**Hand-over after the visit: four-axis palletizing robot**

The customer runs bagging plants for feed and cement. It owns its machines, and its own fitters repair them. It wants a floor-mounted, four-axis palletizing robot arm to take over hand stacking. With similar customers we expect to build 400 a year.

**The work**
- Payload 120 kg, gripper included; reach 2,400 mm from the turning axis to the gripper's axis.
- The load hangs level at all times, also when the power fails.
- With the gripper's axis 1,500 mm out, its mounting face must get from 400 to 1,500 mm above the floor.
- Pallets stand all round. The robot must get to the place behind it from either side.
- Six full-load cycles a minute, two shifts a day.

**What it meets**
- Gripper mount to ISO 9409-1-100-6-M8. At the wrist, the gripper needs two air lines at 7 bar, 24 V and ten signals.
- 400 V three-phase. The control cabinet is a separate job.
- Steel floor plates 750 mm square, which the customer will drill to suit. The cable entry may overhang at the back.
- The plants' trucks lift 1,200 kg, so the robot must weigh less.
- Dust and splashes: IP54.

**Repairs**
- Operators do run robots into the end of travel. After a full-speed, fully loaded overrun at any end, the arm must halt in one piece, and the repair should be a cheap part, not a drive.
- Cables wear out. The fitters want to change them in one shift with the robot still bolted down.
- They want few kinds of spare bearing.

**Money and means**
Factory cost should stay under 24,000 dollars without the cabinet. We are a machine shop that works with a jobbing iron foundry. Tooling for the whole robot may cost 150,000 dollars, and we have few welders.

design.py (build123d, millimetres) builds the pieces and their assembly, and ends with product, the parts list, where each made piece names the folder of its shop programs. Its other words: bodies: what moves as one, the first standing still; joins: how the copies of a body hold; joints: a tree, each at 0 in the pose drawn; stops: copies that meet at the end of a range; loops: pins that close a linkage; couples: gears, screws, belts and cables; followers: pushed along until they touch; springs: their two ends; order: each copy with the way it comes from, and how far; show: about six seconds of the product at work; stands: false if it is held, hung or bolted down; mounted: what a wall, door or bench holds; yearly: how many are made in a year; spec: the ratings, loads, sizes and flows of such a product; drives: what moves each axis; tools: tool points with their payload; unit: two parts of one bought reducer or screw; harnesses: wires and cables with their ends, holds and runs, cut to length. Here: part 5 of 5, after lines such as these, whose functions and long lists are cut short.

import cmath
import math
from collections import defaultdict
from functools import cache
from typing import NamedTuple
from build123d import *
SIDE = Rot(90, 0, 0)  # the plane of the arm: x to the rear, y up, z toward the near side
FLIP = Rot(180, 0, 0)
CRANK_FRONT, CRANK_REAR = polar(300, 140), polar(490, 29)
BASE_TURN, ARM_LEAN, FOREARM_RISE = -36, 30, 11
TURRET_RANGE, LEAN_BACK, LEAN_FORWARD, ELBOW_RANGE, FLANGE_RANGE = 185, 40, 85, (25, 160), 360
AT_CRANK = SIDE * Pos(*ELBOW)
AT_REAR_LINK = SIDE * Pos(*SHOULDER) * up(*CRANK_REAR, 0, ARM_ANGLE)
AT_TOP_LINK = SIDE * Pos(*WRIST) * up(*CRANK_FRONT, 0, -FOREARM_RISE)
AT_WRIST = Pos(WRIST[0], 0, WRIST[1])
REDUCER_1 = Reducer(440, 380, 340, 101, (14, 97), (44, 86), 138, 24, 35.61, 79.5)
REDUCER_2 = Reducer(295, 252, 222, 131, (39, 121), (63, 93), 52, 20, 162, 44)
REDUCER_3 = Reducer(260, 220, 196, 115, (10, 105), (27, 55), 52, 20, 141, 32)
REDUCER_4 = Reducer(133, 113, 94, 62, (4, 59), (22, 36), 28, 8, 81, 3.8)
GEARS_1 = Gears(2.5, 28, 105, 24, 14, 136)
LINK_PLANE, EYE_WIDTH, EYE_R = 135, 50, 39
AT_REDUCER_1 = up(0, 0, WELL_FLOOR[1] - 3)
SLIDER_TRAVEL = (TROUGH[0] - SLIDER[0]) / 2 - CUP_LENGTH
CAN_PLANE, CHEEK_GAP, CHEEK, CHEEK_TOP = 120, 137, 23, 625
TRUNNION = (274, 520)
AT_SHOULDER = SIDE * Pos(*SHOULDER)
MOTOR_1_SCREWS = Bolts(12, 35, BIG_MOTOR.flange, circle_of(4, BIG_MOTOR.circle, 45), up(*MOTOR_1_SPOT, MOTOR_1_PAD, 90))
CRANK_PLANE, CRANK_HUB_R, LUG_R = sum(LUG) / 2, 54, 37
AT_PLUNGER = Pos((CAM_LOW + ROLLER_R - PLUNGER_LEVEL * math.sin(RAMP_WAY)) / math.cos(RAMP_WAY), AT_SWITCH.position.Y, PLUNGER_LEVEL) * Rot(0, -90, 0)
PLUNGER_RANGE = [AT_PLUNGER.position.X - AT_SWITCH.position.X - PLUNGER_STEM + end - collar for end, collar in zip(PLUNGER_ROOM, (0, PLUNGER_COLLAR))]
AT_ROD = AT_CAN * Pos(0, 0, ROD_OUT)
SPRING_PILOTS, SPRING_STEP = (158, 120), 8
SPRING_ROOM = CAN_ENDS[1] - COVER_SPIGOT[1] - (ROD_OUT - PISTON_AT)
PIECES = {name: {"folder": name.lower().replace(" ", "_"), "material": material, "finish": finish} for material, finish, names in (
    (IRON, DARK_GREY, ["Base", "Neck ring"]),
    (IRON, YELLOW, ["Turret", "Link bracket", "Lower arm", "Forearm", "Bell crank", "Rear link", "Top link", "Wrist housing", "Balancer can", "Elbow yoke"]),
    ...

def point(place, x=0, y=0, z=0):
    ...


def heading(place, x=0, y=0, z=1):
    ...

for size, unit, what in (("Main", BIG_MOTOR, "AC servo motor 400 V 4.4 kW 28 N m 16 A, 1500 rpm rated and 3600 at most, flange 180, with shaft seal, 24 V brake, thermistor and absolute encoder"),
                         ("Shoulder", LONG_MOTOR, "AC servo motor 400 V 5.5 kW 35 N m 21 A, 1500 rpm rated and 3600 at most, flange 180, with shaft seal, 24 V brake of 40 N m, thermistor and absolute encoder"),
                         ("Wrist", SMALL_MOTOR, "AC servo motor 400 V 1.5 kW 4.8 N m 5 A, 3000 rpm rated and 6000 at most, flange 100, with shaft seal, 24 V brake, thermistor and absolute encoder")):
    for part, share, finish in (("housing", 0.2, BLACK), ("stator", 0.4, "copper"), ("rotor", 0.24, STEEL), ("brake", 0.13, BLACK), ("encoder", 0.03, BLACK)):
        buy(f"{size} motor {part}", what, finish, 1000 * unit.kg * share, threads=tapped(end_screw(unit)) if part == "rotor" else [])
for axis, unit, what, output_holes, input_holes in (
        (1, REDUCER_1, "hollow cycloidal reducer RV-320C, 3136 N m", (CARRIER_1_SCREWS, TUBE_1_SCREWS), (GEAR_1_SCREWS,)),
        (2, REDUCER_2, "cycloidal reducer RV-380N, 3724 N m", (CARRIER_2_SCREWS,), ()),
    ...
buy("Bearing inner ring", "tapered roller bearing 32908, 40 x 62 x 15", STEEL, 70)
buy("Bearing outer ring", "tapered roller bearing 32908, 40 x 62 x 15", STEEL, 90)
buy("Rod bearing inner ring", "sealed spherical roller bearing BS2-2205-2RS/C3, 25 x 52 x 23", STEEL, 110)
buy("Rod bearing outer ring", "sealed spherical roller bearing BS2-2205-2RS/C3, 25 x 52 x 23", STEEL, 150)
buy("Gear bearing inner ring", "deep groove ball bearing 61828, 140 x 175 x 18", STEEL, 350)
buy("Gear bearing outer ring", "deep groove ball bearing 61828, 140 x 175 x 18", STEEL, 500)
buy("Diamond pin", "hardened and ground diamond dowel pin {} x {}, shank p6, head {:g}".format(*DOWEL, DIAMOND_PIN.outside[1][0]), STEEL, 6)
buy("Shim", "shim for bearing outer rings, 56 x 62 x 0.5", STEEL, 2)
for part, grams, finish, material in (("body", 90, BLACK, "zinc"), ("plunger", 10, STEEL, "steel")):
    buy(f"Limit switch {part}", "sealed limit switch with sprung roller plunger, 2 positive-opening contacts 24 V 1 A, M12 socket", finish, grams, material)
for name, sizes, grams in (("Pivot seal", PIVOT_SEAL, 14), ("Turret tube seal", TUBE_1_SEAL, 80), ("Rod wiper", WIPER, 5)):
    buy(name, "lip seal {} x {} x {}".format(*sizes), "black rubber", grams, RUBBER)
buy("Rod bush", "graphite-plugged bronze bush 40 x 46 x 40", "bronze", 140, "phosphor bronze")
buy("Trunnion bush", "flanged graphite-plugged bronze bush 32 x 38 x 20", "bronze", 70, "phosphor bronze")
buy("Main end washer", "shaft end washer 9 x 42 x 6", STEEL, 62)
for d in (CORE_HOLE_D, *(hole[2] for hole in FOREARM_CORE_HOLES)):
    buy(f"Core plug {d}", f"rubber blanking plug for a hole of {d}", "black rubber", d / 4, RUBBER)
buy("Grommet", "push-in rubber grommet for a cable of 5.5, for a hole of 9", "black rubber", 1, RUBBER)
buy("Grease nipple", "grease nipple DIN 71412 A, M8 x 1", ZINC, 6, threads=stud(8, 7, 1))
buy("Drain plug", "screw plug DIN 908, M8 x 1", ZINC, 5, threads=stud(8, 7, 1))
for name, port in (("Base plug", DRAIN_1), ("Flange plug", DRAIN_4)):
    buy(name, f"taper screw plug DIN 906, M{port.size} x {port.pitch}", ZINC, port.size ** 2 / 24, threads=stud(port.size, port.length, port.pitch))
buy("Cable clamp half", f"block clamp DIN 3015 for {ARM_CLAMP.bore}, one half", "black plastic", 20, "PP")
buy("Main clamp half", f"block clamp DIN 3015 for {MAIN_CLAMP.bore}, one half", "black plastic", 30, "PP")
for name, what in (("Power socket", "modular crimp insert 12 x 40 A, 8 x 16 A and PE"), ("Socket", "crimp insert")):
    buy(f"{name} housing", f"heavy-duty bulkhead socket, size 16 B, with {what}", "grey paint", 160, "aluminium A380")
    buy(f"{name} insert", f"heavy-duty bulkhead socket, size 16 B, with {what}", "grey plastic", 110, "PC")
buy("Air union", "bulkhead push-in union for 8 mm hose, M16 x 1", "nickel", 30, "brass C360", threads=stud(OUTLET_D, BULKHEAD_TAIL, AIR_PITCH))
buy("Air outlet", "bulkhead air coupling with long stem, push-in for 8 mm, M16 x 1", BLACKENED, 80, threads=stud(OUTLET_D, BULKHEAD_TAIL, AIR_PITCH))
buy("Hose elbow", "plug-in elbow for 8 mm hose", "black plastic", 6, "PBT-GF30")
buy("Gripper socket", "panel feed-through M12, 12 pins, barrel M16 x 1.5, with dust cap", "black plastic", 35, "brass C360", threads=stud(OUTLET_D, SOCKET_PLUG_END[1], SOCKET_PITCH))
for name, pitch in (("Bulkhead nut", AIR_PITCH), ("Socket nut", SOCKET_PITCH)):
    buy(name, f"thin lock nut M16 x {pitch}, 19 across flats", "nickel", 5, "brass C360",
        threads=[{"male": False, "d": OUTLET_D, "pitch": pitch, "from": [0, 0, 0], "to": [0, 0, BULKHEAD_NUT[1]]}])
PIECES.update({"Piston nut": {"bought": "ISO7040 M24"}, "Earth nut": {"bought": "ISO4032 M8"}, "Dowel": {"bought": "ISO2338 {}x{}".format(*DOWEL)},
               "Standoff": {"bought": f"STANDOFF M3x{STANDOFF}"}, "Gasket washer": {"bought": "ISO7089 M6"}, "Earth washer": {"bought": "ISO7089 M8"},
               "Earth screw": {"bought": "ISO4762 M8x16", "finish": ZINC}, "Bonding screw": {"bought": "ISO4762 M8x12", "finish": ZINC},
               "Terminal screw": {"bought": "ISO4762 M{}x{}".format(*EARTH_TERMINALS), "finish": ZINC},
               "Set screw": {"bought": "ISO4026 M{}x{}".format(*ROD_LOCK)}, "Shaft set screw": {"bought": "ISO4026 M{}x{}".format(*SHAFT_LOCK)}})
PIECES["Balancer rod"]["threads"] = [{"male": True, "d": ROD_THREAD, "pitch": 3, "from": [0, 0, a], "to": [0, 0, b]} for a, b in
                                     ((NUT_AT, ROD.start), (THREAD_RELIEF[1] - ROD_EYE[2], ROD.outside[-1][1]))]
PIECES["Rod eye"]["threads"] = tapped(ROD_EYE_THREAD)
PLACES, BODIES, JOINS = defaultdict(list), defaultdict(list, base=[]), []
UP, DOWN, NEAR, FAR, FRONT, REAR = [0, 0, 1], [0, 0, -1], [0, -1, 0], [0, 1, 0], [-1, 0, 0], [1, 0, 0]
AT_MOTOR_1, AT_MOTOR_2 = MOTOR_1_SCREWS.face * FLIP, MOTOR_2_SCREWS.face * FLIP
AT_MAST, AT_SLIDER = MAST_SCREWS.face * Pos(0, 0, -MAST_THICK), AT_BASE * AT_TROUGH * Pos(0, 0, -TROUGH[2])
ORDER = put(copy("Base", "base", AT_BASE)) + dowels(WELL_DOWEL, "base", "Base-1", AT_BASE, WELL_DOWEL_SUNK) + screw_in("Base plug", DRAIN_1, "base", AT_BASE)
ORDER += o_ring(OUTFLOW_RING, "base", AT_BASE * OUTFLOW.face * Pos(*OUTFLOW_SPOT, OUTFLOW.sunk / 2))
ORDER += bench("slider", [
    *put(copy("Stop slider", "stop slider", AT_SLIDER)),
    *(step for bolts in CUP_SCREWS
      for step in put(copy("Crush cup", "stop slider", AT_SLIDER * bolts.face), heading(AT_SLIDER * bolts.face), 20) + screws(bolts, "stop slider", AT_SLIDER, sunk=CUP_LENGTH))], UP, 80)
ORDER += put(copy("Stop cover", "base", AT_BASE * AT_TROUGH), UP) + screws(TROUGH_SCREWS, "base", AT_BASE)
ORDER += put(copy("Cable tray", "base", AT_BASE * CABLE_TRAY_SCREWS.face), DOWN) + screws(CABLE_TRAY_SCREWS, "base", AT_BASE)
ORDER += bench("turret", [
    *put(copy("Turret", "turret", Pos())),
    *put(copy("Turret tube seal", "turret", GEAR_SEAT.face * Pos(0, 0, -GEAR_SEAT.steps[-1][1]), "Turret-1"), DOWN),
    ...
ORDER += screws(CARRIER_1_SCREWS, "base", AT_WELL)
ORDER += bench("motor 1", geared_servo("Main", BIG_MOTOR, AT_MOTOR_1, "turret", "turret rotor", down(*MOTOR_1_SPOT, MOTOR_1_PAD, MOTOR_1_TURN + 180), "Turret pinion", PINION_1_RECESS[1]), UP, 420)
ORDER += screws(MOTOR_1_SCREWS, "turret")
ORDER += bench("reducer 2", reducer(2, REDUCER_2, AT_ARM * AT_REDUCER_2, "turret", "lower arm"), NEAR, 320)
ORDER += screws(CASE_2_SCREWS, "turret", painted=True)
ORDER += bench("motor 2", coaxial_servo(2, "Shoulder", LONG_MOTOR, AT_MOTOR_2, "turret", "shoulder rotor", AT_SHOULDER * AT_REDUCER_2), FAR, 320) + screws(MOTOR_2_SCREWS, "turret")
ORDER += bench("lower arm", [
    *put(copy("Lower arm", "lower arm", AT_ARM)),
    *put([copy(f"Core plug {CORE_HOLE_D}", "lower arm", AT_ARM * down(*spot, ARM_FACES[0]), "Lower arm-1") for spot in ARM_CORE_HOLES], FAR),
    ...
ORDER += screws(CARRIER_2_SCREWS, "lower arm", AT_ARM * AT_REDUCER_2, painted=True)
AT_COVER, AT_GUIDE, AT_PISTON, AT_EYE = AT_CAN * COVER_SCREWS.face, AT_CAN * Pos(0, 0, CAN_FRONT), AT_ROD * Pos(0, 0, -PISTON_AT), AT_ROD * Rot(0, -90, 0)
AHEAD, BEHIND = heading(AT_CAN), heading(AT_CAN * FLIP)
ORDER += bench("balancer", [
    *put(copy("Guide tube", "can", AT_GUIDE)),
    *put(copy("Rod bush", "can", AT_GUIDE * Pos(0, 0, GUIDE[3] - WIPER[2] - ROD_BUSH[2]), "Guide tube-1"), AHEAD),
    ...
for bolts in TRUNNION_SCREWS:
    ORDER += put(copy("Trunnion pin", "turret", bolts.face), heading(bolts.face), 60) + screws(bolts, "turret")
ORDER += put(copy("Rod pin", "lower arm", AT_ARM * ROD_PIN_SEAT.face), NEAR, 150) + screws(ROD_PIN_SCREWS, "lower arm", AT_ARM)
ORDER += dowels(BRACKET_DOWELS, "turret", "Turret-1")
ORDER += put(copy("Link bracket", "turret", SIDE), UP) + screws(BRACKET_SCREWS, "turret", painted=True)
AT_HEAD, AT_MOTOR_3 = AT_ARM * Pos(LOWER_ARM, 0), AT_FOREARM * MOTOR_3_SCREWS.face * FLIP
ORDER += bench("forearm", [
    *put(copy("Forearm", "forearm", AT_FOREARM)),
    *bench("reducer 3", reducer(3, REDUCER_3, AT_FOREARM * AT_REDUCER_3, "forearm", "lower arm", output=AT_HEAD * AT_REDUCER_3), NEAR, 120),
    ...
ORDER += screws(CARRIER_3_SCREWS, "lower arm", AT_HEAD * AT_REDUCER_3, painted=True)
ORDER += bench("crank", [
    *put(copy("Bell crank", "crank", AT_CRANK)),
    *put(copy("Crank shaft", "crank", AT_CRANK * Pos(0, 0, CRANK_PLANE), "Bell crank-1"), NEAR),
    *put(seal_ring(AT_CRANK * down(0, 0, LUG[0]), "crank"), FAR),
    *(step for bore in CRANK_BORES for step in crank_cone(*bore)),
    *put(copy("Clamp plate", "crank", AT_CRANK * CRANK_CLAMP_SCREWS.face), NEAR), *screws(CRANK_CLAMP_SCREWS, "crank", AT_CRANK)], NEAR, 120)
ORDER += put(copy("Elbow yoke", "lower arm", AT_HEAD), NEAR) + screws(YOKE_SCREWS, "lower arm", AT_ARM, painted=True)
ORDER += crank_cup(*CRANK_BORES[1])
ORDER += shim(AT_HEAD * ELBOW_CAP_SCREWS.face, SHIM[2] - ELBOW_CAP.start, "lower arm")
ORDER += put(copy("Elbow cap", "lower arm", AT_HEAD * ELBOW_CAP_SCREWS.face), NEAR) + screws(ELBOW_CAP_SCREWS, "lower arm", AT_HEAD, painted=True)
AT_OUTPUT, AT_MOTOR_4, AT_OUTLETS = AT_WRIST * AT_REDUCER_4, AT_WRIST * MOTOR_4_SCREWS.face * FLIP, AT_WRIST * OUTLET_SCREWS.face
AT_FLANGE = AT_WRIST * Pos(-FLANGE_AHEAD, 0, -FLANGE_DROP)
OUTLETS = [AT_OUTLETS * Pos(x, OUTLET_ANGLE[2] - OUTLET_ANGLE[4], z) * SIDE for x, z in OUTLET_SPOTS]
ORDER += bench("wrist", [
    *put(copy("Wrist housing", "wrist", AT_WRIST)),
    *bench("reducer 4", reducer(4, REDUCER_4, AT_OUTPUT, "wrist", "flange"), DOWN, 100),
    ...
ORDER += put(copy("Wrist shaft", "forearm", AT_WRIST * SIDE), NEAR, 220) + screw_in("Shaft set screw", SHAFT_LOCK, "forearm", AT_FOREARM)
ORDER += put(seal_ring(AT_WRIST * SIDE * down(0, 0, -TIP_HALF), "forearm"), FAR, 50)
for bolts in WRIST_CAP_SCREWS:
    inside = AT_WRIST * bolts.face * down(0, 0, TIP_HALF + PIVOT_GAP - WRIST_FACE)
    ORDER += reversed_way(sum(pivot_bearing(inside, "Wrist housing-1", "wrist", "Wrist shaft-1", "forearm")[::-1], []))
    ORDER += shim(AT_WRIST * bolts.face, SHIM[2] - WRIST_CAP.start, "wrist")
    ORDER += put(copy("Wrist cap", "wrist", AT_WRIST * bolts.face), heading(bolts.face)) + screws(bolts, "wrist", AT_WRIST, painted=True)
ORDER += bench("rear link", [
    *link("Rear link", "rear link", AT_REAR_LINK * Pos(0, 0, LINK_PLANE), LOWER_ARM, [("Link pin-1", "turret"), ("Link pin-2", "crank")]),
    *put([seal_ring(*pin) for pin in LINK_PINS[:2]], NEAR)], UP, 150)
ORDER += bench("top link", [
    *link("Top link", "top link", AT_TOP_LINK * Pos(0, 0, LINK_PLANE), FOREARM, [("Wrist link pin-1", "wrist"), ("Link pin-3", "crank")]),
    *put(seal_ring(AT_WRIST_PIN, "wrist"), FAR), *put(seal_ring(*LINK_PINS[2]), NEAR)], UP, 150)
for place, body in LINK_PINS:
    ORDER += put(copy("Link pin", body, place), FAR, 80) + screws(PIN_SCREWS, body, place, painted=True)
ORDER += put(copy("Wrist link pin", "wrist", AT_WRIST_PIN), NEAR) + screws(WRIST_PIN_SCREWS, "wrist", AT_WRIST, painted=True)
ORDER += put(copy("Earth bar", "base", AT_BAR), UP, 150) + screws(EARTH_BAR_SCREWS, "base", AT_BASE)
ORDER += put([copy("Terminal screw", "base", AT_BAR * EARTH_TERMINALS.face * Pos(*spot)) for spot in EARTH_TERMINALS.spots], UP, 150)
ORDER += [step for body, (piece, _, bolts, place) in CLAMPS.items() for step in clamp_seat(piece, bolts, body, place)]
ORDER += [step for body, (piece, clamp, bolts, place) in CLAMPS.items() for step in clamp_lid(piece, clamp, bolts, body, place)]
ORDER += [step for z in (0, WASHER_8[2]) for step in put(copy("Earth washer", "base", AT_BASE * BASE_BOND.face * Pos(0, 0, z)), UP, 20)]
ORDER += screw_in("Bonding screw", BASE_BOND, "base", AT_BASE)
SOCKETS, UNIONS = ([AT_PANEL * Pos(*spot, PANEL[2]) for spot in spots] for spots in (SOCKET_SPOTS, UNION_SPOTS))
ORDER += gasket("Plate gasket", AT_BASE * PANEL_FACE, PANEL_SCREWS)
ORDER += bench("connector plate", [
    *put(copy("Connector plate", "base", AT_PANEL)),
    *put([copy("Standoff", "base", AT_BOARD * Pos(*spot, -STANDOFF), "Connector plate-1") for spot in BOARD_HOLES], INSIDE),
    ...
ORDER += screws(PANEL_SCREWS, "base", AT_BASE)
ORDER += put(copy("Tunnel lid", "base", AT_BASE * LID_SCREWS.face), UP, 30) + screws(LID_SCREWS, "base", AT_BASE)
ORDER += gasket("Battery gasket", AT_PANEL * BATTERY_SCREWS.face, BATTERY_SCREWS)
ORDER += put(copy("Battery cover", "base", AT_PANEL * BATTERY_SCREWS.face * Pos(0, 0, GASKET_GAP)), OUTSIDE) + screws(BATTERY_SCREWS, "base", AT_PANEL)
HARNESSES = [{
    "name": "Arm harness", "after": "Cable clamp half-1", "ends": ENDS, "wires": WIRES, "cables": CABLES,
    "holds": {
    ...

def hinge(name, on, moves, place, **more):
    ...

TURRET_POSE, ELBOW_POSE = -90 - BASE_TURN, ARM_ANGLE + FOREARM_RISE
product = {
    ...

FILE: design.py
    "pieces": PIECES,
    "bodies": BODIES,
    "joins": JOINS,
    "joints": [
        # axes 1 to 3 have a stop beyond each end, between their own two links; axis 4 carries no cable, and is limited by the controller alone
        hinge("turret", "base", "turret", AT_REDUCER_1, range=[-TURRET_RANGE - TURRET_POSE, TURRET_RANGE - TURRET_POSE]),
        hinge("shoulder", "turret", "lower arm", AT_SHOULDER * Pos(0, 0, 50), range=[ARM_LEAN - LEAN_BACK, ARM_LEAN + LEAN_FORWARD]),
        hinge("elbow", "lower arm", "forearm", AT_CRANK * Pos(0, 0, 30), range=[ELBOW_POSE - ELBOW_RANGE[1], ELBOW_POSE - ELBOW_RANGE[0]], after={"shoulder": 66}),
        hinge("wrist pivot", "forearm", "wrist", AT_WRIST * SIDE),
        hinge("flange", "wrist", "flange", AT_OUTPUT, range=[-FLANGE_RANGE, FLANGE_RANGE]),
        hinge("crank pivot", "lower arm", "crank", AT_CRANK * Pos(0, 0, CRANK_PLANE)),
        hinge("rear link pivot", "turret", "rear link", AT_REAR_LINK * Pos(0, 0, LINK_PLANE)),
        hinge("top link pivot", "crank", "top link", AT_CRANK * Pos(*CRANK_FRONT, LINK_PLANE)),
        hinge("trunnion", "turret", "can", SIDE * Pos(*TRUNNION, CAN_PLANE)),
        {"name": "stroke", "type": "slide", "on": "can", "moves": "rod", "at": point(AT_GUIDE), "axis": AHEAD},
        # free in its trough; the turret's dog takes it along in the last 14 degrees each way
        {"name": "stop slide", "type": "slide", "on": "base", "moves": "stop slider", "at": point(AT_SLIDER), "axis": heading(AT_SLIDER, 1, 0, 0), "range": [-SLIDER_TRAVEL, SLIDER_TRAVEL]},
        {"name": "overrun plunger", "type": "slide", "on": "wrist", "moves": "plunger", "at": point(AT_WRIST * AT_PLUNGER), "axis": FRONT, "range": PLUNGER_RANGE},
        hinge("turret gear", "turret", "turret gear", AT_REDUCER_1 * Pos(0, 0, 90)),
        hinge("turret rotor", "turret", "turret rotor", MOTOR_1_SCREWS.face),
        hinge("shoulder rotor", "turret", "shoulder rotor", AT_MOTOR_2),
        hinge("elbow rotor", "forearm", "elbow rotor", AT_MOTOR_3),
        hinge("wrist rotor", "wrist", "wrist rotor", AT_MOTOR_4 * FLIP)],
    "stops": [{"joint": "stop slide", "at": way * SLIDER_TRAVEL, "between": [f"Crush cup-{k}", "Base-1"]} for k, way in ((1, 1), (2, -1))],
    "followers": [{"joint": "overrun plunger", "between": ["Limit switch plunger-1", "Forearm-1"], "toward": -1}],
    "loops": [
        {"between": ["rear link", "crank"], "at": point(AT_CRANK, *CRANK_REAR, LINK_PLANE), "axis": NEAR},
        {"between": ["top link", "wrist"], "at": point(AT_TOP_LINK, z=LINK_PLANE), "axis": NEAR},
        {"between": ["rod", "lower arm"], "at": point(AT_ROD), "axis": NEAR}],
    "couples": [
        {"follows": "turret gear", "drive": "turret", "ratio": -REDUCER_1.ratio, "between": ["Reducer 1 input-1", "Reducer 1 carrier-1"], "unit": True},
        {"follows": "turret rotor", "drive": "turret gear", "ratio": -GEARS_1.wheel / GEARS_1.pinion, "between": ["Turret pinion-1", "Turret gear-1"]},
        {"follows": "shoulder rotor", "drive": "shoulder", "ratio": REDUCER_2.ratio, "between": ["Reducer 2 input-1", "Reducer 2 carrier-1"], "unit": True},
        {"follows": "elbow rotor", "drive": "elbow", "ratio": -REDUCER_3.ratio, "between": ["Reducer 3 input-1", "Reducer 3 carrier-1"], "unit": True},
        {"follows": "wrist rotor", "drive": "flange", "ratio": REDUCER_4.ratio, "between": ["Reducer 4 input-1", "Reducer 4 carrier-1"], "unit": True}],
    "springs": [{"copy": name, "from": ["can", point(AT_PISTON, z=SPRING_ROOM - step)], "to": ["rod", point(AT_PISTON, z=step)]}
                for name, step in (("Outer spring-1", 0), ("Inner spring-1", SPRING_STEP))],
    # Axis 1 is limited by its motor (28 and 70 N m x 133.5 x 0.8), the peak of axis 2 by its amplifier's 40 A, the rest by the reducers.
    # Weight and payload ask up to 5150 N m of axis 2, of which the balancer leaves 3000 at most (66 % of the motor's rating), and 2150 N m of axis 3.
    # They tilt axis 1 with 6800 N m at rest and 13500 at the shoulder's peak; its reducer bears 20580. The speeds are top speeds, reached briefly.
    "drives": [
        {"joint": "turret", "by": ["Main motor stator-1", "Main motor rotor-1"], "rated": 2990, "peak": 7470, "speed": 145, "brake": True},
        {"joint": "shoulder", "by": ["Shoulder motor stator-1", "Shoulder motor rotor-1"], "rated": 3720, "peak": 8640, "speed": 130, "brake": True},
        {"joint": "elbow", "by": ["Main motor stator-2", "Main motor rotor-2"], "rated": 2400, "peak": 6000, "speed": 140, "brake": True},
        {"joint": "flange", "by": ["Wrist motor stator-1", "Wrist motor rotor-1"], "rated": 245, "peak": 612, "speed": 420, "brake": True}],
    "tools": [{"on": "Tool flange-1", "at": point(AT_FLANGE), "payload_kg": 120}],
    "harnesses": HARNESSES,
    "order": ORDER,
    "show": [
        {"move": {"shoulder": 72, "elbow": -8}, "seconds": 1.3},
        {"move": {"shoulder": 36, "elbow": -14}, "seconds": 0.8},
        {"move": {"turret": 110, "flange": 180}, "seconds": 1.4},
        {"move": {"shoulder": 88, "elbow": -34}, "seconds": 1},
        {"move": {"shoulder": 36, "elbow": -14}, "seconds": 0.9},
        {"move": {"turret": 0, "shoulder": 0, "elbow": 0, "flange": 0}, "seconds": 1.4}],
    "stands": False,
    "mounted": ["Base-1"],
    # IP54 holds for drives, pivots, mated plugs and battery; the base's hollow is open at its windows, and the sockets' backs are potted
    "spec": {"grams": 1030000, "volts": 400, "ip": 54, "mates": [["Tool flange-1", "PCD 100"]],
             "loads": [{"on": "Tool flange-1", "newtons": 1180, "way": DOWN, "at": point(AT_FLANGE)}],
             "flows": [{"of": "air", "bar": 7, "in": point(union, z=16), "out": point(outlet, z=88), "bore": 4} for union, outlet in zip(UNIONS, OUTLETS)]},
}
